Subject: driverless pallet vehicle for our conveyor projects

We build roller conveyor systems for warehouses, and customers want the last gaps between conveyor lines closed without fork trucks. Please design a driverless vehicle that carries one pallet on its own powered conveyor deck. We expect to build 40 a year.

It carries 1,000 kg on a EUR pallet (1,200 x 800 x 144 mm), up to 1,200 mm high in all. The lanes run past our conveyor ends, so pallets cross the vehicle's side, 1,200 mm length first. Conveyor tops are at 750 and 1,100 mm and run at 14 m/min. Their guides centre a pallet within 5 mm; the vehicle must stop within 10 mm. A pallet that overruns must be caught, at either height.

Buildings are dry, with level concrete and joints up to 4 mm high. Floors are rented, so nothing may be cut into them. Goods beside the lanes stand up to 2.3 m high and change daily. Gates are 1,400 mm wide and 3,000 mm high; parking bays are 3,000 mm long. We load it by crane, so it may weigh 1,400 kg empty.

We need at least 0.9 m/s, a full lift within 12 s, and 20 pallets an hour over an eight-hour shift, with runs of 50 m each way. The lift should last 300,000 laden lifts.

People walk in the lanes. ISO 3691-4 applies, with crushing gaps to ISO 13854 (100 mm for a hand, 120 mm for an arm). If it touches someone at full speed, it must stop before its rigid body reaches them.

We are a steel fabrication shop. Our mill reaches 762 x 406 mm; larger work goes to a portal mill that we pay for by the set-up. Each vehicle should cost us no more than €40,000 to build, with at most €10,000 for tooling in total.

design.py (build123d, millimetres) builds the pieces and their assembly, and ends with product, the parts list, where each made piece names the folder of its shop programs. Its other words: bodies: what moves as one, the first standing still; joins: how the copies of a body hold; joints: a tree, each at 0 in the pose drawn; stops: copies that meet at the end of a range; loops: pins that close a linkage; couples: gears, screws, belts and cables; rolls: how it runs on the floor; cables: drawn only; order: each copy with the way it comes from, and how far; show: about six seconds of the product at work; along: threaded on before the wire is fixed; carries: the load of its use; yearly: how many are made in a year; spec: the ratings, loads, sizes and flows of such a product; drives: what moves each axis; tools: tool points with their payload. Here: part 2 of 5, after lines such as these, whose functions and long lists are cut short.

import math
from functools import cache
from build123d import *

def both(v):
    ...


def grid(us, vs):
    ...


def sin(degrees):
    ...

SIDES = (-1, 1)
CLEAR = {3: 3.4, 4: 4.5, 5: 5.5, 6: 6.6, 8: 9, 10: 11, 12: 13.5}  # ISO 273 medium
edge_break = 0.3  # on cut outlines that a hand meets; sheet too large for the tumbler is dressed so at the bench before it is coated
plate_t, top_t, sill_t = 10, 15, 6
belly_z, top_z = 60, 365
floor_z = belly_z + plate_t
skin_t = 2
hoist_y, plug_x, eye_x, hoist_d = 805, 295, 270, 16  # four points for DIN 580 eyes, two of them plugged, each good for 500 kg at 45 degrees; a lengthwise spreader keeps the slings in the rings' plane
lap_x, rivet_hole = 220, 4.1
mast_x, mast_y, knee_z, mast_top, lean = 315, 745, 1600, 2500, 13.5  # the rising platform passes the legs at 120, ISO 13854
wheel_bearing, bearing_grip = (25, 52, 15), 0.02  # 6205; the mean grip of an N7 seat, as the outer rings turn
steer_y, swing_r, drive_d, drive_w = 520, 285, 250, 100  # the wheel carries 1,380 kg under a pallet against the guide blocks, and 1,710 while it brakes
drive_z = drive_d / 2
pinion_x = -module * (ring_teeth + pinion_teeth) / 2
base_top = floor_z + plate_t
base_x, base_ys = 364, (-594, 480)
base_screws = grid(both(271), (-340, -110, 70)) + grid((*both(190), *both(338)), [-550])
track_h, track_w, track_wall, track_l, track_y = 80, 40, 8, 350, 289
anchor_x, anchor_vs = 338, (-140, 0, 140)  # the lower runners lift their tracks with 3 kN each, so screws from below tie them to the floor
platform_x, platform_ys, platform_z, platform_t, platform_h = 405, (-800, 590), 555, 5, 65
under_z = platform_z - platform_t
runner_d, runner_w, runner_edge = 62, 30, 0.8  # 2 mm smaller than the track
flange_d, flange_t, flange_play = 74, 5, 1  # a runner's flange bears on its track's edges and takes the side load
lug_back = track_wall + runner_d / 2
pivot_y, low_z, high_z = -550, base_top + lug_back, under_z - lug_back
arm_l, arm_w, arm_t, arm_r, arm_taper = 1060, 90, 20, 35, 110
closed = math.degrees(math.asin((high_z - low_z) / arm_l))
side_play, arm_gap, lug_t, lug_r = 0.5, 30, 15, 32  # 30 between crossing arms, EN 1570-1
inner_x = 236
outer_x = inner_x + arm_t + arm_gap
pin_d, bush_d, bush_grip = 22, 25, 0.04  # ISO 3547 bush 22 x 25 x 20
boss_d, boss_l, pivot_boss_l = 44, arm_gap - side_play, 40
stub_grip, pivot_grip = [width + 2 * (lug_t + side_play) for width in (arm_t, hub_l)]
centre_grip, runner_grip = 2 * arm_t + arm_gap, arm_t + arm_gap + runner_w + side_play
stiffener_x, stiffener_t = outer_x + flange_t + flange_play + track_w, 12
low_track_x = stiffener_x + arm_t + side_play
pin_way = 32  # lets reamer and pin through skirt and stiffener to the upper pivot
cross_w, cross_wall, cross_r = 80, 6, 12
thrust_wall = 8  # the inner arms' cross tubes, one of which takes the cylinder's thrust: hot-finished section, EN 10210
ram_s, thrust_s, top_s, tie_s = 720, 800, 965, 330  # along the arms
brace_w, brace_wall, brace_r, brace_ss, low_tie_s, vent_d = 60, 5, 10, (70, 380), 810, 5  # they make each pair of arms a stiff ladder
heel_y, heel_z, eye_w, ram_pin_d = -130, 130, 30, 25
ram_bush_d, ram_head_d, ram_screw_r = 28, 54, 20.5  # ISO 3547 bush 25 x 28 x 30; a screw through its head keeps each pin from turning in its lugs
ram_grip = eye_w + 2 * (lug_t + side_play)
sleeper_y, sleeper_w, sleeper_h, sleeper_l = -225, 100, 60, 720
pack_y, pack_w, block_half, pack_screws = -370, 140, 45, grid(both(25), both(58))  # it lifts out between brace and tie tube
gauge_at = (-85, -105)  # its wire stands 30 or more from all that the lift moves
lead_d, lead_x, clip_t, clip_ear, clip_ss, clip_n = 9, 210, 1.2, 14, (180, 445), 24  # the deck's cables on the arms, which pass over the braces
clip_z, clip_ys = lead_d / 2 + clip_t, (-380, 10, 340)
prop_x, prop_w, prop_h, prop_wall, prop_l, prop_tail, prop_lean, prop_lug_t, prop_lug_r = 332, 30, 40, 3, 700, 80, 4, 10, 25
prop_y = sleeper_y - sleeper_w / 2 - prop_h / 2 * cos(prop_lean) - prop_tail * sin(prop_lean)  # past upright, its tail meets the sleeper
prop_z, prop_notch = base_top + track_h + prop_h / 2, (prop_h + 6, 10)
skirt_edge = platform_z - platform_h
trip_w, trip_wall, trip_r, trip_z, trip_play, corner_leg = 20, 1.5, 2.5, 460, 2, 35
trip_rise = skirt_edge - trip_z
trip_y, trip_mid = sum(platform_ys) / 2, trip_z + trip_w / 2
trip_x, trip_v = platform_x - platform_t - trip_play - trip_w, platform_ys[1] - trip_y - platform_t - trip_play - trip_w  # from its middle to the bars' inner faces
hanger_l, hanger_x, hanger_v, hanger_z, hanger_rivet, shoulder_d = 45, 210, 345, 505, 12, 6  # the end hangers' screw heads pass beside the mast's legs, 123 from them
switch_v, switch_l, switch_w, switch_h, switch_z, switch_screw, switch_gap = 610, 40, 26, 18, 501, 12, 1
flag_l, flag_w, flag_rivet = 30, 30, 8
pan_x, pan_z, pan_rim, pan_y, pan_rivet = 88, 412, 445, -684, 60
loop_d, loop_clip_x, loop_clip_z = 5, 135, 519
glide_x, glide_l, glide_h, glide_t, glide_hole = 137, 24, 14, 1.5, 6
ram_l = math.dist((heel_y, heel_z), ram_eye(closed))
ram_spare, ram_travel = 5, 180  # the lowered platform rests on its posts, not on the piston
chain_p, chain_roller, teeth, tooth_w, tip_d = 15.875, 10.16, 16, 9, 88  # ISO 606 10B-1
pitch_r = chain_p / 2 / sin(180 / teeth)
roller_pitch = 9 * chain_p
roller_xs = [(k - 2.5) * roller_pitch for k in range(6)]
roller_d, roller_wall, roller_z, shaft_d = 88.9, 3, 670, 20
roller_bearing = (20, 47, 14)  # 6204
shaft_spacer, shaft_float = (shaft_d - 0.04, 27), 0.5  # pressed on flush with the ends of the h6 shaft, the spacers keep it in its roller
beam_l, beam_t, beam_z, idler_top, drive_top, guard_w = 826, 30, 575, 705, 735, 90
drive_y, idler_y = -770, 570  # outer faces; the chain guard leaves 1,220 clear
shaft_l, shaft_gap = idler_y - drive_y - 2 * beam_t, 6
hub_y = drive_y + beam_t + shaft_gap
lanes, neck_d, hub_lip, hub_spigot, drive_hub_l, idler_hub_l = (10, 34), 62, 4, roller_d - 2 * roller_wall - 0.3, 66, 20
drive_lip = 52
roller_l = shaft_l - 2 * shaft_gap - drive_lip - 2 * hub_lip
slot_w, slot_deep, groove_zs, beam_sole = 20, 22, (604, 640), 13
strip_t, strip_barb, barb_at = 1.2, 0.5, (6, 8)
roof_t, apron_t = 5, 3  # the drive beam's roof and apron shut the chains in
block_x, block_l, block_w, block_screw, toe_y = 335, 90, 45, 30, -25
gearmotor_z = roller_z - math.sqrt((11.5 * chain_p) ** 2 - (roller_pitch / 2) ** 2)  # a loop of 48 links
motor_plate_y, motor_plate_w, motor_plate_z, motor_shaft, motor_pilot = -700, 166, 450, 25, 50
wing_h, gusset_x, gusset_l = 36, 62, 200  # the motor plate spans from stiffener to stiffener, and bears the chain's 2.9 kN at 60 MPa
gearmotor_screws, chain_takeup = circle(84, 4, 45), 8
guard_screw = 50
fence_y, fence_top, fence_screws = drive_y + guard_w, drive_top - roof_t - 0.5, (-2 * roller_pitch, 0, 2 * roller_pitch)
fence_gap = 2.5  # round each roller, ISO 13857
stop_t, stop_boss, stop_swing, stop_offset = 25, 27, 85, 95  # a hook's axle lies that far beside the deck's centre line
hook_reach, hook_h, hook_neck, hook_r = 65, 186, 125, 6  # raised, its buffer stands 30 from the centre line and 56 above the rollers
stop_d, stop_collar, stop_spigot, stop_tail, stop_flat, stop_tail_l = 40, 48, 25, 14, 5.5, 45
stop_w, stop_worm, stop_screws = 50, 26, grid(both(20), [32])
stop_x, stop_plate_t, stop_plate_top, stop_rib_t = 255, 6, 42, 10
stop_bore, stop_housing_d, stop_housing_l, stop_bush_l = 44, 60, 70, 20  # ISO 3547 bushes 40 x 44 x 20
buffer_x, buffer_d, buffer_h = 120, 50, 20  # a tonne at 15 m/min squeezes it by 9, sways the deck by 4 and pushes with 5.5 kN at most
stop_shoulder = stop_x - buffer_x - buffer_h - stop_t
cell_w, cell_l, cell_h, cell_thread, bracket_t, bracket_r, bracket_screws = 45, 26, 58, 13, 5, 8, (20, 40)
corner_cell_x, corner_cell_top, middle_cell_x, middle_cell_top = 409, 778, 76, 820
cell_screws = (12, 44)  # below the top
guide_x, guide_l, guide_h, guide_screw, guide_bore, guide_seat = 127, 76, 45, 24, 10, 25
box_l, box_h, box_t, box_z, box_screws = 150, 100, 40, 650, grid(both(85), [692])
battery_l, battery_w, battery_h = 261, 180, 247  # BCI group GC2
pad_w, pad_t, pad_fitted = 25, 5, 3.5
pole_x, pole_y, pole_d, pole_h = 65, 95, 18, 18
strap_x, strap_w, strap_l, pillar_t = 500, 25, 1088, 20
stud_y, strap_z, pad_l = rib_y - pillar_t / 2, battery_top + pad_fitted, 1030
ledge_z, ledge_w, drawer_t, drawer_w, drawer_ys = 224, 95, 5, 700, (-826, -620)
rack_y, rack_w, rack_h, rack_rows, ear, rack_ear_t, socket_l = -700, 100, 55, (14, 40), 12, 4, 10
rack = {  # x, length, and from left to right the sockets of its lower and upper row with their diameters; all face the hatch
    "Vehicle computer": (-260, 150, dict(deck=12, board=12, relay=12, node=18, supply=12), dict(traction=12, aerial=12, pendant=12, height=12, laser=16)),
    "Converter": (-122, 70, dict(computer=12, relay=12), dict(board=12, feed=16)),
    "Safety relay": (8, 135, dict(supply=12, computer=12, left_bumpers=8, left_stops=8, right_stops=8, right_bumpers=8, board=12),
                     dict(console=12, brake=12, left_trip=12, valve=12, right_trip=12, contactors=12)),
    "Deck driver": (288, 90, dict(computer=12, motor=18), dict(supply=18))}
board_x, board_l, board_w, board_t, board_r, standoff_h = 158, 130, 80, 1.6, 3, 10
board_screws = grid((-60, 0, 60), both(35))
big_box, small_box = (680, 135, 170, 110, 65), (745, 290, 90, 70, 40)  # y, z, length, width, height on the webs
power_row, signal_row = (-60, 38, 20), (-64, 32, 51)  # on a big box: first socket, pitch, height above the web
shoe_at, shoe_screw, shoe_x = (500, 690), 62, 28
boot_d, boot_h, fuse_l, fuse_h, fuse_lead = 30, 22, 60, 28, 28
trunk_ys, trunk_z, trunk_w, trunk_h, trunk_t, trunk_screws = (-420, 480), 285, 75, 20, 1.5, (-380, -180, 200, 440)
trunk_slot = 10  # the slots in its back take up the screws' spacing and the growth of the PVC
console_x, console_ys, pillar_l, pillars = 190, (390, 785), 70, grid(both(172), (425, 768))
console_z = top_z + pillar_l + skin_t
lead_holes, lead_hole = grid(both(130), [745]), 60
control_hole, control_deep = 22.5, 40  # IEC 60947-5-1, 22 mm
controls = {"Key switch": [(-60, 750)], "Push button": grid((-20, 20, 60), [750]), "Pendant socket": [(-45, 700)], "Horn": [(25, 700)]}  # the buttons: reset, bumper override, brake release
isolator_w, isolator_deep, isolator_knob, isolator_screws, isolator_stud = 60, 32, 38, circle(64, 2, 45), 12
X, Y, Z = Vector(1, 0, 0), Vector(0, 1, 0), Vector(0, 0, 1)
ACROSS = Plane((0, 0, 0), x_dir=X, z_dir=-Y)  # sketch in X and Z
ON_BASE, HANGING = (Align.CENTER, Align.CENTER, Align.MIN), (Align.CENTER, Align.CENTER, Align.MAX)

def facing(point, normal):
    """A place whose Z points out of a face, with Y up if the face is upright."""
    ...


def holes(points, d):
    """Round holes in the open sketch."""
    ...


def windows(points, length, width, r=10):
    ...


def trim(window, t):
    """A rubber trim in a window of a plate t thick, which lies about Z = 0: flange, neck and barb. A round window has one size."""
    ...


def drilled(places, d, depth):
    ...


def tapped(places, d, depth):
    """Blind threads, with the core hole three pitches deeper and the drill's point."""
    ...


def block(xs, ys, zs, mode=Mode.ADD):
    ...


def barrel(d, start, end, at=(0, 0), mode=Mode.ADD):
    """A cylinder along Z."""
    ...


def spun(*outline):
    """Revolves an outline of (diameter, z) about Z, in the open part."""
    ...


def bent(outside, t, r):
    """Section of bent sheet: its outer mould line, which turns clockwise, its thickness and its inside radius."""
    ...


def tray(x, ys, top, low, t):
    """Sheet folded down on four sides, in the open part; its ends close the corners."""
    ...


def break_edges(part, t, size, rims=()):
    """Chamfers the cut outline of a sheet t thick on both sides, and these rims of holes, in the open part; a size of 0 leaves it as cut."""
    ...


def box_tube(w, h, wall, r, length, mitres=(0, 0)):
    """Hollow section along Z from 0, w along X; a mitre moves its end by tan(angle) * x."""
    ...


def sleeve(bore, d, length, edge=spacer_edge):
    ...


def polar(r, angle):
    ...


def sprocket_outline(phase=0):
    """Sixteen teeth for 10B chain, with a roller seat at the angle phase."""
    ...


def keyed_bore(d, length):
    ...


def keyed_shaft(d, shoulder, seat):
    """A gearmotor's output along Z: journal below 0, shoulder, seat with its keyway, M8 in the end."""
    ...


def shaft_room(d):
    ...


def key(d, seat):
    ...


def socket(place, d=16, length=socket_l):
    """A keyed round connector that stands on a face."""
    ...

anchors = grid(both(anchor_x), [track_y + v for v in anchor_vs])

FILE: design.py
@cache
def make_traction_rotor():
    with BuildPart() as part:
        spun((0, 52), (20, 52), (20, 95.1), (40, 95.1), (40, 105), (80, 105), (80, 200), (40, 200), (40, 209.9), (20, 209.9), (20, 235), (100, 235), (100, 241), (10, 241), (10, 266), (0, 266))
    return part.part


@cache
def make_traction_brake():
    """Stops the laden vehicle from 1 m/s in 220 mm, and in 320 with 0.1 s of response; the bumper stands 490 ahead, and 410 at 500 from the middle."""
    with BuildPart() as part:
        spun((22, 225), (130, 225), (130, 253), (12, 253), (12, 241.3), (102, 241.3), (102, 234.7), (22, 234.7))
        socket(facing((0, 64, 240), Y), 12)
    return part.part


@cache
def make_traction_encoder():
    with BuildPart() as part:
        spun((10.2, 253), (50, 253), (50, 272), (0, 272), (0, 267), (10.2, 267))
        socket(facing((0, 24, 262), Y), 10)
    return part.part


# ---- Lift base
def ear_holes(x, y, length):
    return [(x + way * (length + ear) / 2, y) for way in SIDES]


gauge_l = 60


@cache
def make_lift_base():
    with BuildPart() as part:
        with BuildSketch():
            with Locations((0, sum(base_ys) / 2)):
                RectangleRounded(2 * base_x, base_ys[1] - base_ys[0], 10)
            holes([(0, steer_y)], 2 * swing_r + 10)
            windows([(0, 70)], 500, 200, 30)
            holes(base_screws, CLEAR[10])
            holes(anchors, 10)
            holes([(x, pack_y + y) for x, y in pack_screws], 8)
            holes(ear_holes(*gauge_at, gauge_l), 5)
        extrude(amount=plate_t)
    return part.part


@cache
def make_track():
    with BuildPart() as part:
        with BuildSketch(ACROSS):
            Rectangle(track_w, track_h, align=(Align.MIN, Align.CENTER))
            with Locations((track_wall, 0)):
                Rectangle(track_w, track_h - 2 * track_wall, align=(Align.MIN, Align.CENTER), mode=Mode.SUBTRACT)
        extrude(amount=track_l / 2, both=True)
        drilled([facing((low_track_x - anchor_x, v, -track_h / 2), -Z) for v in anchor_vs], CLEAR[10], track_wall)  # room for the anchor screws' tips
    return part.part


@cache
def make_sleeper():
    return box_tube(sleeper_w, sleeper_h, cross_wall, cross_r, sleeper_l)


def lug(bore, foot, back, r=lug_r, t=lug_t, threads=()):
    """An eye about the origin, on a foot 2 * foot long that lies back below it."""
    with BuildPart() as part:
        with BuildSketch(Plane.YZ):
            with BuildLine():
                reach = math.hypot(foot, back)
                angle = math.degrees(math.acos(r / reach) - math.atan2(back, foot))
                ends = polar(r, angle), polar(r, 180 - angle)
                ThreePointArc(ends[0], (0, r), ends[1])
                Polyline(ends[1], (-foot, -back), (foot, -back), ends[0])
            make_face()
            holes([(0, 0)], bore)
            for at in threads:
                holes([at], 6)
        extrude(amount=t / 2, both=True)
    return part.part


@cache
def make_pivot_lug():
    return lug(pin_d, 42, lug_back)


@cache
def make_rod_lug():
    return lug(ram_pin_d, cross_w / 2 - cross_r, thrust_s - ram_s - cross_w / 2, threads=[(0, ram_screw_r)])


@cache
def make_prop_lug():
    return lug(pin_d, prop_lug_r, prop_z - base_top, prop_lug_r, prop_lug_t)


@cache
def make_service_prop():
    """Lies on its track; with the lift raised it is swung up past centre, and the stiffener's notch is lowered on to it."""
    with BuildPart() as part:
        add(box_tube(prop_w, prop_h, prop_wall, 2 * prop_wall, prop_tail + prop_l))
        drilled([facing((prop_w / 2, 0, prop_tail), X)], pin_d, prop_w)
    return part.part


@cache
def make_heel_lug():
    back, low = sleeper_y + sleeper_w / 2 - heel_y, base_top - heel_z
    with BuildPart() as part:
        with BuildSketch(Plane.YZ):
            with BuildLine():
                ends = polar(lug_r, 30), polar(lug_r, 135)
                ThreePointArc(ends[0], (0, lug_r), ends[1])
                Polyline(ends[1], (back, 0), (back, low), (2 * lug_r + 2, low), ends[0])
            make_face()
            holes([(0, 0)], ram_pin_d)
            holes([(ram_screw_r, 0)], 6)
        extrude(amount=lug_t / 2, both=True)
    return part.part


# ---- Scissors
def arm(bores, clips=()):
    """Along Y from the fixed pivot, with the bores of that pivot, the centre and the runner."""
    with BuildPart() as part:
        with BuildSketch(Plane.YZ):
            with BuildLine():
                flank = [(0, arm_r), (arm_taper, arm_w / 2), (arm_l - arm_taper, arm_w / 2), (arm_l, arm_r)]
                Polyline(*flank)
                Polyline(*[(y, -z) for y, z in flank])
                ThreePointArc((0, arm_r), (-arm_r, 0), (0, -arm_r))
                ThreePointArc((arm_l, arm_r), (arm_l + arm_r, 0), (arm_l, -arm_r))
            make_face()
            for y, d in zip((0, arm_l / 2, arm_l), bores):
                holes([(y, 0)], d)
            for y in clips:
                holes([(y, clip_n)], 5)
        extrude(amount=arm_t / 2, both=True)
    return part.part


@cache
def make_inner_arm():
    return arm((bush_d, pin_d, pin_d), clip_ss)


@cache
def make_outer_arm():
    return arm((bush_d, bush_d, pin_d))


@cache
def make_cross_tube():
    return box_tube(cross_w, cross_w, thrust_wall, cross_r, 2 * inner_x)


@cache
def make_tie_tube():
    with BuildPart() as part:
        add(box_tube(cross_w, cross_w, cross_wall, cross_r, 2 * outer_x))
        drilled([facing((0, -cross_w / 2, outer_x + x), -Y) for x in both(lead_x - clip_ear)], 5, cross_wall)
    return part.part


def brace(half):
    """Between two arms, vented for the weld."""
    with BuildPart() as part:
        add(box_tube(brace_w, brace_w, brace_wall, brace_r, 2 * half))
        drilled([facing((0, -brace_w / 2, half), -Y)], vent_d, brace_wall)
    return part.part


@cache
def make_brace_tube():
    return brace(inner_x)


@cache
def make_lower_tie():
    return brace(outer_x)


@cache
def make_cable_clip(d=lead_d):
    """The origin is under its screw; the cable runs along X."""
    r = d / 2 + clip_t
    with BuildPart() as part:
        with BuildSketch(Plane.YZ):
            with Locations((-clip_ear, 0)):
                Rectangle(clip_ear + 6, 2 * clip_t, align=Align.MIN)
            with Locations((-clip_ear, r)):
                Circle(r)
            holes([(-clip_ear, r)], d)
        extrude(amount=6, both=True)
        drilled([Pos(0, 0, 2 * clip_t)], CLEAR[5], 2 * clip_t)
    return part.part


CIRCLIP = {22: 21, 25: 23.9, 40: 37.5}  # DIN 471 grooves, 1.3 wide; 1.85 on 40
head_t, pin_tail, pin_float, pin_heads = 4, 4, 0.8, {pin_d: pin_d + 7, ram_pin_d: ram_head_d}


def pin_outline(d, length):
    """Diameters and places along a headed pin, from the head's back to the tail."""
    shank, groove, end = d - 0.05, length + pin_float, length + pin_float + 1.3 + pin_tail
    return [(pin_heads[d], -head_t), (pin_heads[d], 0), (shank, 0), (shank, groove), (CIRCLIP[d], groove), (CIRCLIP[d], groove + 1.3), (shank, groove + 1.3), (shank, end - 1), (shank - 2, end)]


def pin(d, length):
    outline = pin_outline(d, length)
    with BuildPart() as part:
        spun((0, outline[0][1]), *outline, (0, outline[-1][1]))
    return part.part


def circlip(d, t=1.2):
    with BuildPart() as part:
        with BuildSketch():
            Circle(d / 2 + 3.5)
            holes([(0, 0)], CIRCLIP[d])
            with Locations((d / 2, 0)):
                Rectangle(12, 3, mode=Mode.SUBTRACT)
        extrude(amount=t)
    return part.part


@cache
def make_pivot_pin():
    return pin(pin_d, pivot_grip)


@cache
def make_stub_pin():
    """Carries a lower runner or a service prop."""
    return pin(pin_d, stub_grip)


@cache
def make_centre_pin():
    return pin(pin_d, centre_grip)


@cache
def make_runner_pin():
    return pin(pin_d, runner_grip)


@cache
def make_cylinder_pin():
    with BuildPart() as part:
        add(pin(ram_pin_d, ram_grip))
        drilled([Pos(ram_screw_r, 0, 0)], CLEAR[6], head_t)
    return part.part


@cache
def make_pivot_circlip():
    return circlip(pin_d)


@cache
def make_cylinder_circlip():
    return circlip(ram_pin_d)


@cache
def make_bush():
    return sleeve(pin_d, bush_d + bush_grip, arm_t, 0.3)


@cache
def make_runner_bush():
    return sleeve(pin_d, bush_d + bush_grip, runner_w, 0.3)


@cache
def make_eye_bush():
    return sleeve(ram_pin_d, ram_bush_d + bush_grip, eye_w, 0.3)


@cache
def make_arm_boss():
    """Welded to an inner arm, it carries the centre pin or the upper runner's across the gap."""
    return sleeve(pin_d, boss_d, boss_l)


@cache
def make_pivot_boss():
    """Welded to an arm at its fixed pivot, it holds the second bush."""
    return sleeve(bush_d, boss_d, pivot_boss_l)


@cache
def make_runner():
    """Its flange lies at Z = 0, toward the arm."""
    with BuildPart() as part:
        add(sleeve(bush_d, flange_d, runner_w, runner_edge))
        with BuildSketch(Plane.XZ) as tread:
            r, top = runner_d / 2, runner_w - runner_edge
            Polygon((r, flange_t), (flange_d, flange_t), (flange_d, runner_w), (r - runner_edge, runner_w), (r, top), align=None)
        revolve(tread.sketch, Axis.Z, mode=Mode.SUBTRACT)
    return part.part


def eye(z):
    with Locations(facing((0, 0, z), X)):
        Cylinder(28, eye_w)
        Cylinder(ram_bush_d / 2, eye_w, mode=Mode.SUBTRACT)


@cache
def make_cylinder_barrel():
    with BuildPart() as part:
        spun((0, 42), (75, 42), (75, 305), (40.1, 305), (40.1, 90 - ram_spare + ram_travel), (63, 90 - ram_spare + ram_travel), (63, 55 - ram_spare), (0, 55 - ram_spare))
        block(both(eye_w / 2), both(22), (16, 42))
        eye(0)
        socket(facing((36, 0, 68), X), 22, 16)
    return part.part


@cache
def make_cylinder_rod():
    with BuildPart() as part:
        spun((0, 55), (62.9, 55), (62.9, 90), (40, 90), (40, ram_l - 42), (0, ram_l - 42))
        block(both(eye_w / 2), both(14), (ram_l - 42, ram_l - 16))
        eye(ram_l)
    return part.part


@cache
def make_valve_block():
    with BuildPart() as part:
        block(both(40), both(pack_w / 2), (0, 8))
        block(both(40), both(block_half), (8, 150))
        drilled([Pos(x, y, 8) for x, y in pack_screws], CLEAR[8], 8)
        barrel(36, 150, 195, (0, -25))
        socket(facing((0, block_half, 110), Y), 22, 16)
    return part.part


@cache
def make_pump_motor():
    with BuildPart() as part:
        spun((0, 0), (114, 0), (114, 160), (96, 175), (0, 175))
        socket(facing((0, 56, 60), Y), 22)
    return part.part


@cache
def make_oil_tank():
    with BuildPart() as part:
        block((40, 215), both(68), (12, 148))
        fillet(part.edges(), 12)
        block((43, 212), both(60), (20, 140), Mode.SUBTRACT)
        barrel(36, 146, 168, (170, 0))
    return part.part


def row(first, pitch, y, z, sizes):
    """Sockets side by side on a module's side at that Y, as {name: (place, diameter)}."""
    return {name: (facing((first + k * pitch, y, z), Y * y), d) for k, (name, d) in enumerate(sizes.items())}


def housing(length, width, height, screw, sockets, ear_t=3):
    """A bought module on Z = 0, with a fixing ear at each end."""
    with BuildPart() as part:
        with BuildSketch():
            RectangleRounded(length + 2 * ear, width, 4)
            holes(ear_holes(0, 0, length), CLEAR[screw])
        extrude(amount=ear_t)
        with BuildSketch():
            RectangleRounded(length, width - 2, 4)
        extrude(amount=height)
        for place, d in sockets.values():
            socket(place, d)
    return part.part


@cache
def make_height_encoder():
    with BuildPart() as part:
        add(housing(gauge_l, 60, 60, 5, row(0, 0, 29, 34, dict(computer=12))))
        barrel(12, 60, 72)
    return part.part


@cache
def make_wire_anchor():
    with BuildPart() as part:
        spun((0, -platform_t), (5, -platform_t), (5, 0), (10, 0), (10, 8), (4, 14), (0, 14))
    return part.part


# ---- Platform
chain_slot, cable_way, cable_way_y = (160, 28), (80, 100), idler_y - 85


def on_skirts(xs, ys, z):
    """Places on the outside of the end skirts at those X, and of the side skirts at those Y."""
    return [facing((x, y, z), Y * way) for way, y in zip(SIDES, platform_ys) for x in xs] + [facing((way * platform_x, y, z), X * way) for way in SIDES for y in ys]


hanger_places = on_skirts(both(hanger_x), [trip_y + v for v in both(hanger_v)], hanger_z)
loop_clip_places = on_skirts(both(loop_clip_x), (), loop_clip_z)[:2]
switch_ys = [trip_y + v for v in both(switch_v)]
beam_ys = (drive_y + beam_t / 2, idler_y - beam_t / 2)
foot_xs = [x + u for x in both(block_x) for u in both(block_screw)]


def pair(places, apart):
    return [place * Pos(x, 0, 0) for place in places for x in both(apart)]


hanger_fixings, toes = pair(hanger_places, hanger_rivet), [(x, y + toe_y) for y in beam_ys for x in foot_xs]


@cache
def make_platform(edge=edge_break):
    with BuildPart() as part:
        tray(platform_x, platform_ys, platform_z, skirt_edge, platform_t)
        with BuildSketch(Plane.XY.offset(platform_z)):
            with Locations((0, hub_y + lanes[0])):
                RectangleRounded(*chain_slot, 8)
            with Locations((0, cable_way_y)):
                RectangleRounded(*cable_way, 10)
        extrude(amount=-platform_t, mode=Mode.SUBTRACT)
        drilled([Pos(x, y, platform_z) for x, y in grid(foot_xs, beam_ys)], CLEAR[8], platform_t)
        drilled([Pos(x, y, platform_z) for x, y in grid([clip_ear - lead_x], clip_ys) + [gauge_at]], 5, platform_t)
        drilled([Pos(x, fence_y + 16, platform_z) for x in fence_screws], 5, platform_t)
        drilled(on_skirts((), [pivot_y], high_z), pin_way, platform_t)
        drilled([Pos(x, y, platform_z) for x, y in toes], CLEAR[6], platform_t)
        drilled(hanger_fixings + loop_clip_places, 5, platform_t)
        break_edges(part, platform_t, edge, [rim for rim in part.edges().filter_by(GeomType.CIRCLE) if math.isclose(rim.radius, pin_way / 2)])
    return part.part


@cache
def make_platform_trim():
    return trim(cable_way, platform_t)


@cache
def make_stiffener():
    """Flush with the skirts' edge, and clear of the trip frame at its ends."""
    with BuildPart() as part:
        with BuildSketch(Plane.YZ):
            with Locations((trip_y, skirt_edge)):
                Rectangle(2 * (trip_v - 3), under_z - skirt_edge, align=(Align.CENTER, Align.MIN))
            with Locations((pivot_y, high_z)):
                Circle(lug_r)
            holes([(pivot_y, high_z)], pin_way)
            windows([(prop_y - prop_l * sin(prop_lean), skirt_edge)], prop_notch[0], 2 * prop_notch[1], 3)
            holes([(y + v, switch_z) for y, v in grid(switch_ys, both(switch_screw))], CLEAR[4])
        extrude(amount=stiffener_t / 2, both=True)
    return part.part


@cache
def make_motor_plate():
    """A cross member between the stiffeners; the gearmotor slides down its slots to tension the chain."""
    with BuildPart() as part:
        with BuildSketch(ACROSS) as outline:
            half = [(motor_plate_w / 2, motor_plate_z), (motor_plate_w / 2, skirt_edge), (stiffener_x, under_z - wing_h), (stiffener_x, under_z)]
            Polygon(*half, *[(-x, z) for x, z in half[::-1]], align=None)
            fillet(outline.vertices().group_by(Axis.Y)[1], plate_t)
            for points, d in (([(0, 0)], motor_pilot + 0.5), (gearmotor_screws, CLEAR[8])):
                with Locations(*[(x, gearmotor_z + z - chain_takeup / 8) for x, z in points]):
                    SlotCenterToCenter(chain_takeup, d, rotation=90, mode=Mode.SUBTRACT)
        extrude(amount=-plate_t)
        tapped([facing((x, plate_t / 2, motor_plate_z), -Z) for x in both(guard_screw)], 5, 11)
    return part.part


@cache
def make_motor_gusset():
    """Takes the twist of the chain's pull back along the platform."""
    with BuildPart() as part:
        with BuildSketch(Plane.YZ):
            Polygon((0, skirt_edge), (gusset_l, under_z - plate_t), (gusset_l, under_z), (0, under_z), align=None)
        extrude(amount=plate_t / 2, both=True)
    return part.part


@cache
def make_chain_guard():
    with BuildPart() as part:
        low, high, front, half, relief = motor_plate_z - skin_t, under_z - 2, -48, motor_plate_w / 2, 2 * skin_t + 1
        extrude(Plane.YZ * bent([(plate_t + 3, low), (front, low), (front, high)], skin_t, skin_t), amount=half - relief, both=True)
        extrude(Plane.XY.offset(high) * bent([(half, -1), (half, front), (-half, front), (-half, -1)], skin_t, skin_t), amount=high - low - relief, dir=-Z)
        drilled([Pos(x, plate_t / 2, motor_plate_z) for x in both(guard_screw)], CLEAR[5], skin_t)
    return part.part


def trip_bar(half, hanger, inside):
    """Along Z, with +X toward the frame's middle; rivet holes below for two hangers, and on the inner side at these places."""
    with BuildPart() as part:
        add(box_tube(trip_w, trip_w, trip_wall, trip_r, 2 * half))
        drilled([facing((0, -trip_w / 2, half + at + u), -Y) for at, u in grid(both(hanger), both(hanger_rivet))], rivet_hole, trip_wall)
        drilled([facing((trip_w / 2, 0, half + at), X) for at in inside], rivet_hole, trip_wall)
    return part.part


@cache
def make_end_trip_bar():
    with BuildPart() as part:
        add(trip_bar(trip_x, hanger_x, both(pan_rivet)))
        drilled([facing((-trip_w / 2, 0, trip_x + x), -X) for x in both(glide_x)], glide_hole, trip_wall)
    return part.part


@cache
def make_trip_glide():
    """Pushed into an end bar's outer face, it slides up inside the skirt."""
    with BuildPart() as part:
        with BuildSketch():
            RectangleRounded(glide_l, glide_h, 3)
        extrude(amount=glide_t)
        spun((0, 0), (glide_hole - 0.1, 0), (glide_hole - 0.1, -trip_wall), (glide_hole + 0.8, -trip_wall - 0.1), (glide_hole - 1.5, -trip_wall - 4), (0, -trip_wall - 4))
    return part.part


@cache
def make_side_trip_bar():
    return trip_bar(trip_v, hanger_v, [v + u for v, u in grid(both(switch_v), both(flag_rivet))])


@cache
def make_trip_corner():
    """Its legs point along -X and -Y."""
    leg = trip_w - 2 * trip_wall + 0.08
    with BuildPart() as part:
        Box(trip_w, trip_w, trip_w)
        for way in (-X, -Y):
            with BuildSketch(Plane(facing(way * trip_w / 2, way))):
                RectangleRounded(leg, leg, 2)
            extrude(amount=corner_leg)
            chamfer(part.faces().sort_by(Axis((0, 0, 0), way))[-1].edges(), 1)
    return part.part


hanger_low, hanger_rivet_z = trip_z - skin_t - hanger_z, -platform_t - trip_play - trip_w / 2


@cache
def make_trip_hanger():
    """Riveted under a bar, it slides on two shoulder screws outside the skirt. The origin is between them, with Z out of the skirt and Y up."""
    out = trip_play + skin_t
    with BuildPart() as part:
        extrude(Plane.YZ * bent([(hanger_low, hanger_rivet_z - 9), (hanger_low, out), (9, out)], skin_t, skin_t), amount=hanger_l / 2, both=True)
        with BuildSketch():
            with Locations(*grid(both(hanger_rivet), [-trip_rise / 2 - 1])):
                SlotCenterToCenter(trip_rise + 1, shoulder_d + 1, rotation=90)
        extrude(amount=out, mode=Mode.SUBTRACT)
        drilled([facing((x, hanger_low, hanger_rivet_z), -Y) for x in both(hanger_rivet)], rivet_hole, skin_t)
    return part.part


@cache
def make_hanger_screw():
    shoulder = skin_t + 2 * trip_play
    return screw(5, platform_t, [(shoulder_d, 0), (shoulder_d, shoulder), (11, shoulder), (11, shoulder + 2.5), (10, shoulder + 3)], 3)


@cache
def make_trip_flag():
    """Reaches over a switch from the side bar; the origin is on the bar's inner face, at mid height."""
    top = switch_z + switch_h / 2 + switch_gap + skin_t - trip_mid
    with BuildPart() as part:
        extrude(ACROSS * bent([(-flag_l, top), (0, top), (0, 1 - trip_w / 2)], skin_t, skin_t), amount=flag_w / 2, both=True)
        drilled([facing((0, y, 0), X) for y in both(flag_rivet)], rivet_hole, skin_t)
    return part.part


switch_fixings = [facing((0, y, 0), -X) for y in both(switch_screw)]


@cache
def make_trip_switch():
    """On the stiffener's outer face, looking up: it is on only while its flag rests over it, so a fault reads as a trip."""
    with BuildPart() as part:
        block((0, switch_w), both(switch_l / 2), both(switch_h / 2))
        drilled(switch_fixings, 4, 10)
        for way in SIDES:
            socket(facing((switch_w / 2, way * switch_l / 2, 0), Y * way), 12)
    return part.part


@cache
def make_trip_pan():
    """Hangs from the near bar under the chain guard, and rises with the frame."""
    front, relief = trip_y - trip_v, 2 * skin_t + 1
    with BuildPart() as part:
        extrude(Plane.YZ * bent([(pan_y, pan_z), (front, pan_z), (front, trip_z + trip_w - 1)], skin_t, skin_t), amount=pan_x - relief, both=True)
        extrude(ACROSS.offset(-pan_y) * bent([(pan_x, pan_rim), (pan_x, pan_z), (-pan_x, pan_z), (-pan_x, pan_rim)], skin_t, skin_t), amount=pan_y - front - relief, dir=-Y)
        drilled([facing((x, front, trip_mid), -Y) for x in both(pan_rivet)], rivet_hole, skin_t)
    return part.part


# ---- Deck. A beam's section has its outer face at 0 and its inner face at beam_t.
def beam_section(top, guard):
    with BuildSketch() as section:
        with Locations((0, beam_z)):
            Rectangle(beam_t, top - beam_z, align=Align.MIN)
        if guard:
            with Locations((beam_t, top - roof_t)):
                Rectangle(guard_w - beam_t, roof_t, align=Align.MIN)
            with Locations((beam_t, beam_z)):
                Rectangle(apron_t, beam_z - platform_z - 1, align=Align.MAX)
        with Locations((0, roller_z)):
            Rectangle(2 * slot_deep, slot_w, mode=Mode.SUBTRACT)
        with Locations((sum(barb_at) / 2, roller_z)):
            Rectangle(barb_at[1] - barb_at[0] + 0.2, slot_w + 2 * strip_barb + 0.6, mode=Mode.SUBTRACT)
        with Locations(*grid([0], groove_zs)):
            Rectangle(6, 8, mode=Mode.SUBTRACT)
        for low, high in ((beam_z + beam_sole, roller_z - slot_w / 2 - 6), (roller_z + slot_w / 2 + 5, top - 8)):
            with Locations((7, low)):
                Rectangle(beam_t - 13, high - low, align=Align.MIN, mode=Mode.SUBTRACT)
    return section.sketch


def cap_screws(top):
    return grid([beam_t / 2], (beam_z + beam_sole / 2, top - 4))


def beam(top, guard):
    with BuildPart() as part:
        extrude(Plane.YZ * beam_section(top, guard), amount=beam_l / 2, both=True)
        drilled([facing((x, beam_t, roller_z), Y) for x in roller_xs], CLEAR[12], beam_t - slot_deep)
        drilled([facing((x, beam_t / 2, beam_z), -Z) for x in foot_xs], 8, beam_sole)
        tapped([facing((way * beam_l / 2, y, z), X * way) for way in SIDES for y, z in cap_screws(top)], 4, 10)
    return part.part


@cache
def make_drive_beam():
    return beam(drive_top, True)


bracket_xs = [way * (x - u) for way in SIDES for x in (corner_cell_x, middle_cell_x) for u in bracket_screws]
guide_xs = [x + u for x in both(guide_x) for u in both(guide_screw)]


@cache
def make_idler_beam():
    with BuildPart() as part:
        add(beam(idler_top, False))
        drilled([Pos(x, beam_t / 2, idler_top) for x in bracket_xs + guide_xs], 5, 8)
        drilled([facing((x, 0, z), -Y) for x, z in box_screws], 5, 7)
    return part.part


def beam_cap(top, width):
    with BuildPart() as part:
        with BuildSketch(Plane.YZ):
            with Locations((width / 2, (beam_z + top) / 2)):
                RectangleRounded(width, top - beam_z, 1)
            if width > beam_t:  # a tab shuts the chains' room down to the platform's edge
                with Locations((width, platform_z - 2 * platform_t)):
                    RectangleRounded(width - beam_t + apron_t, top - beam_z, 1, align=(Align.MAX, Align.MIN))
            holes(cap_screws(top), CLEAR[4])
        extrude(amount=skin_t / 2, both=True)
    return part.part


@cache
def make_drive_cap():
    return beam_cap(drive_top, guard_w)


@cache
def make_idler_cap():
    return beam_cap(idler_top, beam_t)


@cache
def make_slot_strip():
    with BuildPart() as part:
        with BuildSketch(Plane.YZ):
            wide = slot_w / 2
            half = [(0, wide), (barb_at[0], wide), (barb_at[0] + 0.4, wide + strip_barb), (barb_at[1], wide - 0.3), (barb_at[1], wide - strip_t), (strip_t, wide - strip_t)]
            Polygon(*[(y, -z) for y, z in half], *half[::-1], align=None)
        extrude(amount=beam_l / 2, both=True)
    return part.part


@cache
def make_beam_foot():
    """The origin is under the beam's middle; the foot ends short of the drive beam's apron, and its toe stands out toward -Y."""
    with BuildPart() as part:
        with BuildSketch():
            with Locations((0, beam_t / 2 - apron_t - 1)):
                Rectangle(block_l, block_w, align=(Align.CENTER, Align.MAX))
            holes(grid(both(block_screw), [0]), CLEAR[8])
            holes(grid(both(block_screw), [toe_y]), CLEAR[6])
        extrude(amount=beam_z - platform_z)
    return part.part


@cache
def make_roller_tube():
    with BuildPart() as part:
        with BuildSketch():
            Circle(roller_d / 2)
            holes([(0, 0)], roller_d - 2 * roller_wall)
        extrude(amount=roller_l)
    return part.part


def hub_bore(length):
    """Seat of a 6204 from the outer face, with a relief for its inner ring."""
    seat, width = roller_bearing[1] - bearing_grip, roller_bearing[2]
    return [(25, length), (25, width + 2), (40, width + 2), (40, width), (seat, width), (seat, 0.5), (seat + 1, 0)]


def hub_plug(lip, length):
    return [(roller_d, lip), (roller_d, lip + hub_lip), (hub_spigot, lip + hub_lip), (hub_spigot, length)]


@cache
def make_sprocket_hub():
    with BuildPart() as part:
        for lane in lanes:
            extrude(Plane.XY.offset(lane) * sprocket_outline(), amount=tooth_w / 2, both=True)
        barrel(neck_d - 2, 0, drive_lip, mode=Mode.SUBTRACT)
        spun(*hub_bore(drive_hub_l), (neck_d, 0), (neck_d, drive_lip), *hub_plug(drive_lip, drive_hub_l))
    return part.part


@cache
def make_idler_hub():
    with BuildPart() as part:
        spun(*hub_bore(idler_hub_l), *hub_plug(0, idler_hub_l))
    return part.part


@cache
def make_roller_shaft():
    with BuildPart() as part:
        barrel(shaft_d, 0, shaft_l)
        tapped([facing((0, 0, 0), -Z), Pos(0, 0, shaft_l)], 12, 22)
    return part.part


@cache
def make_shaft_spacer():
    return sleeve(*shaft_spacer, shaft_gap - shaft_float)

def chain(centres):
    """A closed 10B chain round sprockets at these centres, which follow each other anticlockwise from the top run's left end."""
    runs = [(Vector(a), Vector(b)) for a, b in zip(centres[-1:] + centres[:-1], centres)]
    rollers, heading, left = [], 180, 0.0
    for (a, b), (_, c) in zip(runs, runs[1:] + runs[:1]):
        length = (b - a).length / chain_p
        while left < length - 1e-6:
            rollers.append(a + polar(left * chain_p, heading) + polar(pitch_r, heading - 90))
            left += 1
        left -= length
        wrap = (math.degrees(math.atan2((c - b).Y, (c - b).X)) - heading) % 360
        while left < wrap * teeth / 360 - 1e-6:
            rollers.append(b + polar(pitch_r, heading - 90 + left * 360 / teeth))
            left += 1
        left, heading = left - wrap * teeth / 360, heading + wrap
    with BuildPart() as part:
        with BuildSketch(*[Plane.XY.offset(z) for z in (4.85, -6.55)]):
            for a, b in zip(rollers, rollers[1:] + rollers[:1]):
                with Locations(Location((a + b) / 2, math.degrees(math.atan2((b - a).Y, (b - a).X)))):
                    Rectangle((b - a).length, 10)
            with Locations(*rollers):
                Circle(7)
        extrude(amount=1.7)
        with Locations(*rollers):
            Cylinder(chain_roller / 2, 9.7)
    return part.part


@cache
def make_roller_chain():
    return chain([(-roller_pitch / 2, 0), (roller_pitch / 2, 0)])


@cache
def make_motor_chain():
    return chain([(-roller_pitch / 2, 0), (0, gearmotor_z - roller_z), (roller_pitch / 2, 0)])


sprocket_seat = 26
sprocket_shoulder = motor_plate_y + plate_t - (hub_y + lanes[0]) + tooth_w / 2 - sprocket_seat


@cache
def make_motor_sprocket():
    with BuildPart() as part:
        extrude(Plane.XY.offset(sprocket_seat) * sprocket_outline(180 / teeth), amount=-tooth_w)
        barrel(52, 0, sprocket_seat)
        keyed_bore(motor_shaft, sprocket_seat)
    return part.part


@cache
def make_deck_gearmotor():
    with BuildPart() as part:
        spun((0, 4), (motor_pilot, 4), (motor_pilot, 0), (90, 0), (90, -105), (80, -110), (88, -116), (88, -265), (84, -268), (84, -305), (56, -308), (56, -328), (0, -328))
        block(both(45), both(45), (-18, 0))
        shaft_room(motor_shaft)
        drilled([Pos(x, y, 0) for x, y in gearmotor_screws], 8, 16)
        socket(facing((43, 0, -240), X), 18)
    return part.part


@cache
def make_deck_shaft():
    return keyed_shaft(motor_shaft, sprocket_shoulder, sprocket_seat)


@cache
def make_deck_key():
    return key(motor_shaft, sprocket_seat)


@cache
def make_chain_fence(edge=edge_break):
    """Closes the chains' room on the rollers' side, up to the drive beam's roof; it is slid on over the sprockets."""
    with BuildPart() as part:
        back = fence_y - skin_t
        extrude(Plane.YZ * bent([(fence_y + 26, platform_z), (back, platform_z), (back, fence_top)], skin_t, skin_t), amount=beam_l / 2 - 1, both=True)
        with BuildSketch(ACROSS.offset(-fence_y)):
            with Locations(*grid(roller_xs, [roller_z])):
                Circle(roller_d / 2 + fence_gap)
        extrude(amount=skin_t, mode=Mode.SUBTRACT)
        drilled([Pos(x, fence_y + 16, platform_z + skin_t) for x in fence_screws], CLEAR[5], skin_t)
        break_edges(part, skin_t, edge)
    return part.part


# The load stops' pieces lie along Z, which points to the deck's middle, with the gearmotor's face at the origin and +Y up.
# A pallet's push goes from the buffer through arm, axle, collar and bushes into the housing and its rib across the platform; the gearmotor only turns the axle.
stop_fixings = [Pos(x, y, 0) for x, y in stop_screws]
stop_face, stop_end, stop_groove = stop_plate_t + stop_housing_l, stop_shoulder + stop_t, (-0.3, -2.15)
stop_rib_l = 2 * (stiffener_x + stiffener_t)
HOOK = Rot(0, 0, -stop_swing)  # from raised to lowered


def stop_axle_outline():
    """Diameters and places from the tail's end to the arm's."""
    near, far = stop_groove
    neck, journal, collar = far - 3.85, stop_d - 0.05, stop_face + side_play
    tail = neck - stop_tail_l
    return [(stop_tail - 1, tail), (stop_tail - 0.05, tail + 0.5), (stop_tail - 0.05, neck), (stop_d - 1, neck), (journal, neck + 0.5), (journal, far),
            (CIRCLIP[stop_d], far), (CIRCLIP[stop_d], near), (journal, near), (journal, collar), (stop_collar, collar), (stop_collar, stop_shoulder),
            (stop_spigot - 0.2, stop_shoulder), (stop_spigot - 0.2, stop_end)]


@cache
def make_stop_gearmotor():
    back = -stop_w - 7
    with BuildPart() as part:
        block(both(29), (-28, stop_worm + 20), (back, 0))
        fillet(part.edges().filter_by(Axis.Z), 5)
        with Locations(facing((29, stop_worm - 1, back / 2), X)):
            Cylinder(20, 90, align=ON_BASE)
        socket(facing((0, stop_worm, back), -Z), 12)
        barrel(50, -7, 0, mode=Mode.SUBTRACT)
        barrel(25, back, 0, mode=Mode.SUBTRACT)
        barrel(36, -36.1, -19.9, mode=Mode.SUBTRACT)
        drilled(stop_fixings, 5, 12)
    return part.part


@cache
def make_stop_hub():
    """The worm wheel's hollow shaft, with a flat in its bore."""
    with BuildPart() as part:
        barrel(24.9, -stop_w - 6, -8)
        barrel(35.9, -36, -20)
        with BuildSketch(Plane.XY.offset(-8)):
            Circle(stop_tail / 2)
            with Locations((0, stop_flat + 0.08)):
                Rectangle(stop_tail, stop_tail, align=(Align.CENTER, Align.MIN), mode=Mode.SUBTRACT)
        extrude(amount=-stop_w, mode=Mode.SUBTRACT)
    return part.part


@cache
def make_stop_axle():
    outline = stop_axle_outline()
    with BuildPart() as part:
        spun((0, outline[0][1]), *outline, (0, stop_end))
        block(both(stop_tail), (stop_flat, stop_tail), (outline[0][1], outline[2][1] - 1), Mode.SUBTRACT)
    return part.part


@cache
def make_stop_housing():
    return sleeve(stop_bore, stop_housing_d, stop_housing_l, runner_edge)


@cache
def make_stop_bush():
    return sleeve(stop_d, stop_bore + bush_grip, stop_bush_l, 0.3)


@cache
def make_stop_plate():
    with BuildPart() as part:
        with BuildSketch():
            with Locations((0, -stop_housing_d / 2)):
                Rectangle(stop_housing_d, stop_housing_d / 2 + stop_plate_top, align=(Align.CENTER, Align.MIN))
            holes([(0, 0)], stop_d + 1)
            holes(stop_screws, CLEAR[5])
        extrude(amount=stop_plate_t)
    return part.part


@cache
def make_stop_rib():
    with BuildPart() as part:
        Box(stop_rib_l, stop_rib_t, stop_housing_d)
    return part.part


@cache
def make_stop_buffer():
    with BuildPart() as part:
        spun((0, -18), (10, -18), (10, 0), (buffer_d, 0), (buffer_d, 5), (buffer_d - 14, buffer_h), (0, buffer_h))
    return part.part


@cache
def make_stop_circlip():
    return circlip(stop_d, 1.75)


@cache
def make_stop_arm():
    """Drawn raised: its neck stands beside the pallet's middle runner, and its head reaches over that runner's board, under the pallet's cross boards."""
    head, lean = buffer_d / 2, 90 - stop_swing
    heel, throat = polar(stop_boss, -lean), polar(stop_boss, 90 + math.degrees(math.acos(stop_boss / hook_neck)))
    knee, crown = heel + polar(hook_h - head, stop_swing), Vector(0, hook_h + head)
    with BuildPart() as part:
        with BuildSketch() as outline:
            with BuildLine():
                Polyline(heel, knee, crown, (-hook_reach, hook_h + head))
                ThreePointArc((-hook_reach, hook_h + head), (-hook_reach - head, hook_h), (-hook_reach, hook_h - head))
                Polyline((-hook_reach, hook_h - head), (0, hook_h - head), (0, hook_neck), throat)
                ThreePointArc(throat, (0, -stop_boss), heel)
            make_face()
            fillet([outline.vertices().sort_by_distance(corner)[0] for corner in (knee, crown)], 2 * head)
            fillet(outline.vertices().sort_by_distance((0, hook_h - head))[0], hook_r)
            holes([(0, 0)], stop_spigot)
            holes([(-hook_reach, hook_h)], 10)
        extrude(amount=stop_t)
    return part.part


def cell_bracket(top):
    """The origin is on the beam's top, under the upright's outer face."""
    height = top - idler_top
    with BuildPart() as part:
        extrude(ACROSS * bent([(0, height), (0, 0), (-cell_w - bracket_t, 0)], bracket_t, bracket_r), amount=cell_l / 2, both=True)
        drilled([Pos(-u, 0, bracket_t) for u in bracket_screws], CLEAR[5], bracket_t)
        drilled([facing((0, 0, height - v), X) for v in cell_screws], CLEAR[4], bracket_t)
    return part.part


@cache
def make_corner_bracket():
    return cell_bracket(corner_cell_top)


@cache
def make_middle_bracket():
    return cell_bracket(middle_cell_top)


@cache
def make_photocell():
    """The origin is on its top; the lenses look along -Y."""
    with BuildPart() as part:
        block(both(cell_w / 2), both(cell_l / 2), (-cell_h, 0))
        fillet(part.edges().filter_by(Axis.Z), 2.5)
        drilled([facing((way * cell_w / 2, 0, -v), X * way) for way in SIDES for v in cell_screws], 4, cell_thread)
        drilled([facing((0, -cell_l / 2, -v), -Y) for v in (17, 40)], 18, 1.5)
        socket(facing((0, cell_l / 2, 12 - cell_h), Y), 10, 6)
    return part.part


@cache
def make_guide_block():
    with BuildPart() as part:
        Box(guide_l, beam_t, guide_h, align=ON_BASE)
        chamfer(part.edges().filter_by(Axis.Z), 5)
        drilled(pair([Pos(0, 0, guide_h)], guide_screw), CLEAR[5], guide_h)
        drilled(pair([Pos(0, 0, guide_h)], guide_screw), guide_bore, guide_h - guide_seat)
    return part.part


@cache
def make_junction_box():
    """On the beam's outer face, with Z out of it and Y up."""
    with BuildPart() as part:
        with BuildSketch():
            RectangleRounded(box_l, box_h, 6)
        extrude(amount=box_t)
        fillet(part.edges().group_by(Axis.Z)[-1], 3)
        with BuildSketch():
            with Locations((0, box_screws[0][1] - box_z)):
                RectangleRounded(box_l + 36, 16, 4)
            holes([(x, z - box_z) for x, z in box_screws], CLEAR[5])
        extrude(amount=3)
    return part.part


# ---- Batteries and electrics
@cache
def make_battery():
    with BuildPart() as part:
        Box(battery_w, battery_l, battery_h, align=ON_BASE)
        fillet(part.edges().filter_by(Axis.Z), 6)
        for y in both(pole_y):
            barrel(pole_d, battery_h, battery_h + pole_h, (-pole_x, y))
    return part.part


@cache
def make_pole_boot():
    """Stretched over a pole by 3 %, with its lead leaving along +Y."""
    with BuildPart() as part:
        barrel(boot_d, 0, boot_h)
        fillet(part.edges().group_by(Axis.Z)[-1], 3)
        with Locations(facing((0, 0, pole_h / 2), Y)):
            Cylinder(8, boot_d / 2 + 9, align=ON_BASE)
            Cylinder(5, boot_d, align=ON_BASE, mode=Mode.SUBTRACT)
        barrel(pole_d - 0.5, 0, pole_h, mode=Mode.SUBTRACT)
    return part.part


@cache
def make_pole_fuse():
    """Clamps on a pole and covers it."""
    with BuildPart() as part:
        block(both(boot_d / 2), (-boot_d / 2, fuse_l - boot_d / 2), (0, fuse_h))
        fillet(part.edges().filter_by(Axis.Z), 5)
        barrel(pole_d, 0, pole_h, mode=Mode.SUBTRACT)
    return part.part


@cache
def make_battery_stop():
    with BuildPart() as part:
        Box(strap_w, pillar_t, strap_z - floor_z, align=ON_BASE)
        tapped([Pos(0, 0, strap_z - floor_z)], 8, 20)
    return part.part


@cache
def make_battery_strap():
    with BuildPart() as part:
        with BuildSketch():
            Rectangle(strap_w, strap_l)
            holes(grid([0], both(stud_y)), CLEAR[8])
        extrude(amount=strap_w / 2, both=True)
    return part.part


def pad(length):
    with BuildPart() as part:
        Box(length, pad_w, pad_t, align=ON_BASE)
    return part.part


@cache
def make_long_pad():
    return pad(pad_l)


@cache
def make_short_pad():
    return pad(200)


rack_screws = [hole for x, length, _, _ in rack.values() for hole in ear_holes(x, rack_y, length)]


@cache
def make_drawer():
    near, far = drawer_ys
    with BuildPart() as part:
        extrude(Plane.YZ * bent([(far, 23), (far, -drawer_t), (near, -drawer_t)], drawer_t, drawer_t), amount=drawer_w / 2, both=True)
        drilled([Pos(x, -hoist_y, 0) for x in both(plug_x)], CLEAR[5], drawer_t)
        drilled([Pos(x, y, 0) for x, y in rack_screws], 4, drawer_t)
        drilled([Pos(board_x + x, rack_y + y, 0) for x, y in board_screws], 4.2, drawer_t)
    return part.part


def rack_sockets(length, *rows):
    return {name: at for z, sizes in zip(rack_rows, rows) for name, at in row(length / len(sizes) / 2 - length / 2, length / len(sizes), 1 - rack_w / 2, z, sizes).items()}


def web_sockets(way, *rows):
    """On top of a big box, counted from the cable window's end."""
    return {name: at for (first, pitch, z), sizes in zip((power_row, signal_row), rows) for name, at in row(way * first, way * pitch, big_box[3] / 2 - 1, z, sizes).items()}


SOCKETS = {
    **{name: rack_sockets(*sizes) for name, (_, *sizes) in rack.items()},
    "Traction controller": {**web_sockets(-1, dict(motor=26, supply=26), dict(computer=12, relay=12, brake=12, encoder=12, battery=22)),
                            "steering": (Pos(-65, -10, big_box[4]), 18),  # the steering's supply and CAN bus are on the lids, with 110 of room for their plugs
                            "bus": (Pos(-35, -10, big_box[4]), 12)},
    "Contactor box": web_sockets(1, dict(pump=26, supply=26), dict(deck=18, converter=16, battery=22, relay=12)),
    "Steering controller": {"supply": (Pos(-28, -18, small_box[4]), 18), "bus": (Pos(22, -18, small_box[4]), 12),
                            "motor": (facing((small_box[2] / 2, 20, 22), X), 18)},
    "Main fuse": {name: (Pos(x, 15, small_box[4]), 22) for name, x in zip(("isolator", "battery"), both(20))},
}


def rack_module(name):
    return housing(rack[name][1], rack_w, rack_h, 4, SOCKETS[name], rack_ear_t)


@cache
def make_vehicle_computer():
    return rack_module("Vehicle computer")


@cache
def make_converter():
    return rack_module("Converter")


@cache
def make_safety_relay():
    return rack_module("Safety relay")


@cache
def make_deck_driver():
    return rack_module("Deck driver")


@cache
def make_io_board():
    with BuildPart() as part:
        with BuildSketch():
            RectangleRounded(board_l, board_w, board_r)
            holes(board_screws, 3.2)
        extrude(amount=board_t)
    return part.part


@cache
def make_traction_controller():
    return housing(*big_box[2:], 5, SOCKETS["Traction controller"])


@cache
def make_contactor_box():
    return housing(*big_box[2:], 5, SOCKETS["Contactor box"])


@cache
def make_steering_controller():
    return housing(*small_box[2:], 5, SOCKETS["Steering controller"])


@cache
def make_main_fuse():
    return housing(*small_box[2:], 5, SOCKETS["Main fuse"])


@cache
def make_shoe_carrier():
    with BuildPart() as part:
        with BuildSketch():
            RectangleRounded(110, 2 * shoe_screw + 24, 6)
            holes(grid([0], both(shoe_screw)), CLEAR[6])
            holes(grid(both(shoe_x), [0]), 10)
        extrude(amount=-10)
    return part.part


@cache
def make_charging_shoe():
    with BuildPart() as part:
        with BuildSketch(Plane.YZ):
            Polygon((-50, -10), (-38, -20), (38, -20), (50, -10), align=None)
        extrude(amount=16, both=True)
        barrel(10, -10, 20)
    return part.part


def trunk_part(half):
    """Half of a section, as (depth from the web, height), drawn out along the well."""
    with BuildPart() as part:
        with BuildSketch(ACROSS.offset(-trunk_ys[1])):
            Polygon(*[(-u, v) for u, v in half], *[(-u, -v) for u, v in half[::-1]], align=None)
        extrude(amount=trunk_ys[1] - trunk_ys[0], dir=-Y)
    return part.part


trunk_v, trunk_top, trunk_lip = trunk_w / 2 - trunk_t, trunk_h - trunk_t, 0.6


@cache
def make_trunking():
    under, lip = trunk_top - trunk_t, trunk_v - trunk_lip
    with BuildPart() as part:
        add(trunk_part([(0, trunk_w / 2), (trunk_top, trunk_w / 2), (trunk_top, lip), (under, lip), (under, trunk_v), (trunk_t, trunk_v)]))
        with BuildSketch(Plane.YZ):
            with Locations(*grid(trunk_screws, [0])):
                SlotOverall(trunk_slot, CLEAR[5])
        extrude(amount=-trunk_t, mode=Mode.SUBTRACT)
    return part.part


@cache
def make_trunking_lid():
    under, leg, foot = trunk_top - trunk_t - 0.05, trunk_v - trunk_lip - 0.05, trunk_top - 5
    return trunk_part([(trunk_top, leg - 1.2), (foot, leg - 1.2), (foot, leg - 0.3), (under - 0.4, leg + 0.55), (under, leg), (trunk_top, leg), (trunk_top, trunk_w / 2), (trunk_h, trunk_w / 2)])


# ---- Console. A control's origin is on the console's top.
isolator_at = lead_holes[1]


@cache
def make_console(edge=edge_break):
    with BuildPart() as part:
        tray(console_x, console_ys, console_z, top_z + 1, skin_t)
        drilled([Pos(*at, console_z) for places in controls.values() for at in places], control_hole, skin_t)
        drilled([Pos(*isolator_at, console_z)], isolator_knob + 2, skin_t)
        drilled([Pos(*at, console_z) for at in pillars + [(isolator_at[0] + x, isolator_at[1] + y) for x, y in isolator_screws]], CLEAR[5], skin_t)
        break_edges(part, skin_t, edge)
    return part.part


@cache
def make_console_pillar():
    with BuildPart() as part:
        with BuildSketch():
            RegularPolygon(5, 6, major_radius=False)
        extrude(amount=pillar_l)
        barrel(5, -10, 0)
        drilled([Pos(0, 0, pillar_l)], 5, 12)
    return part.part


def control(*head):
    """A 22 mm device with this outline above the panel."""
    with BuildPart() as part:
        spun((0, -control_deep), (19, -control_deep), (19, -20), (22, -20), (22, 0), *head)
    return part.part


@cache
def make_key_switch():
    with BuildPart() as part:
        add(control((30, 0), (30, 9), (20, 12), (0, 12)))
        with BuildSketch(ACROSS):
            with Locations((0, 22)):
                RectangleRounded(20, 24, 6)
        extrude(amount=1.25, both=True)
    return part.part


@cache
def make_push_button():
    return control((30, 0), (30, 10), (28, 12), (23, 12), (23, 10), (0, 10))


@cache
def make_pendant_socket():
    return control((30, 0), (30, 4), (23, 4), (23, 16), (19, 16), (19, 6), (0, 6))


@cache
def make_horn():
    return control((50, 0), (50, 22), (42, 28), (24, 28), (12, 18), (0, 18))


@cache
def make_isolator():
    """Screwed under the console; its knob takes a padlock."""
    with BuildPart() as part:
        block(both(isolator_w / 2), both(isolator_w / 2), (-isolator_deep, 0))
        barrel(isolator_knob, 0, 12)
        block(both(isolator_knob / 2 - 2), both(5), (12, 34))
        drilled([facing((8, 5, 24), Y)], 7, 10)
        drilled([Pos(x, y, 0) for x, y in isolator_screws], 5, 12)
        for x in both(isolator_stud):
            barrel(14, -isolator_deep - socket_l, -isolator_deep, (x, 0))
    return part.part


# ---- Standard parts, modelled simply
CAP_HEAD = {4: (7, 3), 5: (8.5, 4), 6: (10, 5), 8: (13, 6), 10: (16, 8), 12: (18, 10)}  # ISO 4762: head, key
BUTTON_HEAD = {3: (5.7, 1.65, 2), 4: (7.6, 2.2, 2.5), 5: (9.5, 2.75, 3), 6: (10.5, 3.3, 4), 8: (14, 4.4, 5)}  # ISO 7380: head, height, key


def screw(d, length, head, key_size):
    height = head[-1][1]
    with BuildPart() as part:
        spun((0, -length), (d - 1, -length), (d, 0.5 - length), (d, 0), *head, (0, height))
        with BuildSketch(Plane.XY.offset(height)):
            RegularPolygon(key_size / 2, 6, major_radius=False)
        extrude(amount=-0.55 * height, mode=Mode.SUBTRACT)
    return part.part


@cache
def make_cap_screw(d, length):
    head, key_size = CAP_HEAD[d]
    return screw(d, length, [(head, 0), (head, 0.9 * d), (head - 0.2 * d, d)], key_size)


@cache
def make_button_screw(d, length):
    head, height, key_size = BUTTON_HEAD[d]
    return screw(d, length, [(head, 0), (head, 0.15 * height), (0.85 * head, 0.55 * height), (1.3 * key_size, height)], key_size)


@cache
def make_gearmotor_screw():
    with BuildPart() as part:
        with BuildSketch():
            RegularPolygon(6.5, 6, major_radius=False)
        extrude(amount=5.3)
        spun((0, 0), (8, 0), (8, -19.4), (6.8, -20), (0, -20))
    return part.part


@cache
def make_nut(d):
    flats, height = {6: (10, 5.2), 8: (13, 6.8)}[d]  # ISO 4032
    with BuildPart() as part:
        with BuildSketch():
            RegularPolygon(flats / 2, 6, major_radius=False)
            holes([(0, 0)], d)
        extrude(amount=height)
    return part.part


@cache
def make_skid_washer():
    return sleeve(10.5, 20, 2, 0.1)


@cache
def make_rivet(grip):
    with BuildPart() as part:
        head = [(7, 0), (5.6, 1.5), (2.5, 2.3), (0, 2.4)]
        spun(*head[::-1], (4, 0), (4, -grip), *[(d, -grip - z) for d, z in head])
    return part.part


@cache
def make_standoff():
    with BuildPart() as part:
        barrel(4.2, 0, standoff_h)
        barrel(3, 0, standoff_h, mode=Mode.SUBTRACT)
    return part.part


@cache
def make_inner_ring(size):
    bore, _, width = size
    return sleeve(bore, bore + 8.6, width, 0.3)


@cache
def make_outer_ring(size):
    bore, d, width = size
    return sleeve(bore + 8.7, d, width, 0.3)


# ---- Where the copies stand
HERE = Location()
ENDS = (HERE, Rot(0, 0, 180))  # also right and left
HANDS = (HERE, Rot(0, 180, 0))
FLIP = Rot(180, 0, 0)
MAST, STEER = Pos(0, mast_y, 0), Pos(0, steer_y, 0)
MODULE, PINION = STEER * facing((0, 0, drive_z), X), STEER * Pos(pinion_x, 0, 0)
INNER, OUTER = Pos(0, pivot_y, low_z) * Rot(closed, 0, 0), Pos(0, pivot_y, high_z) * Rot(-closed, 0, 0)
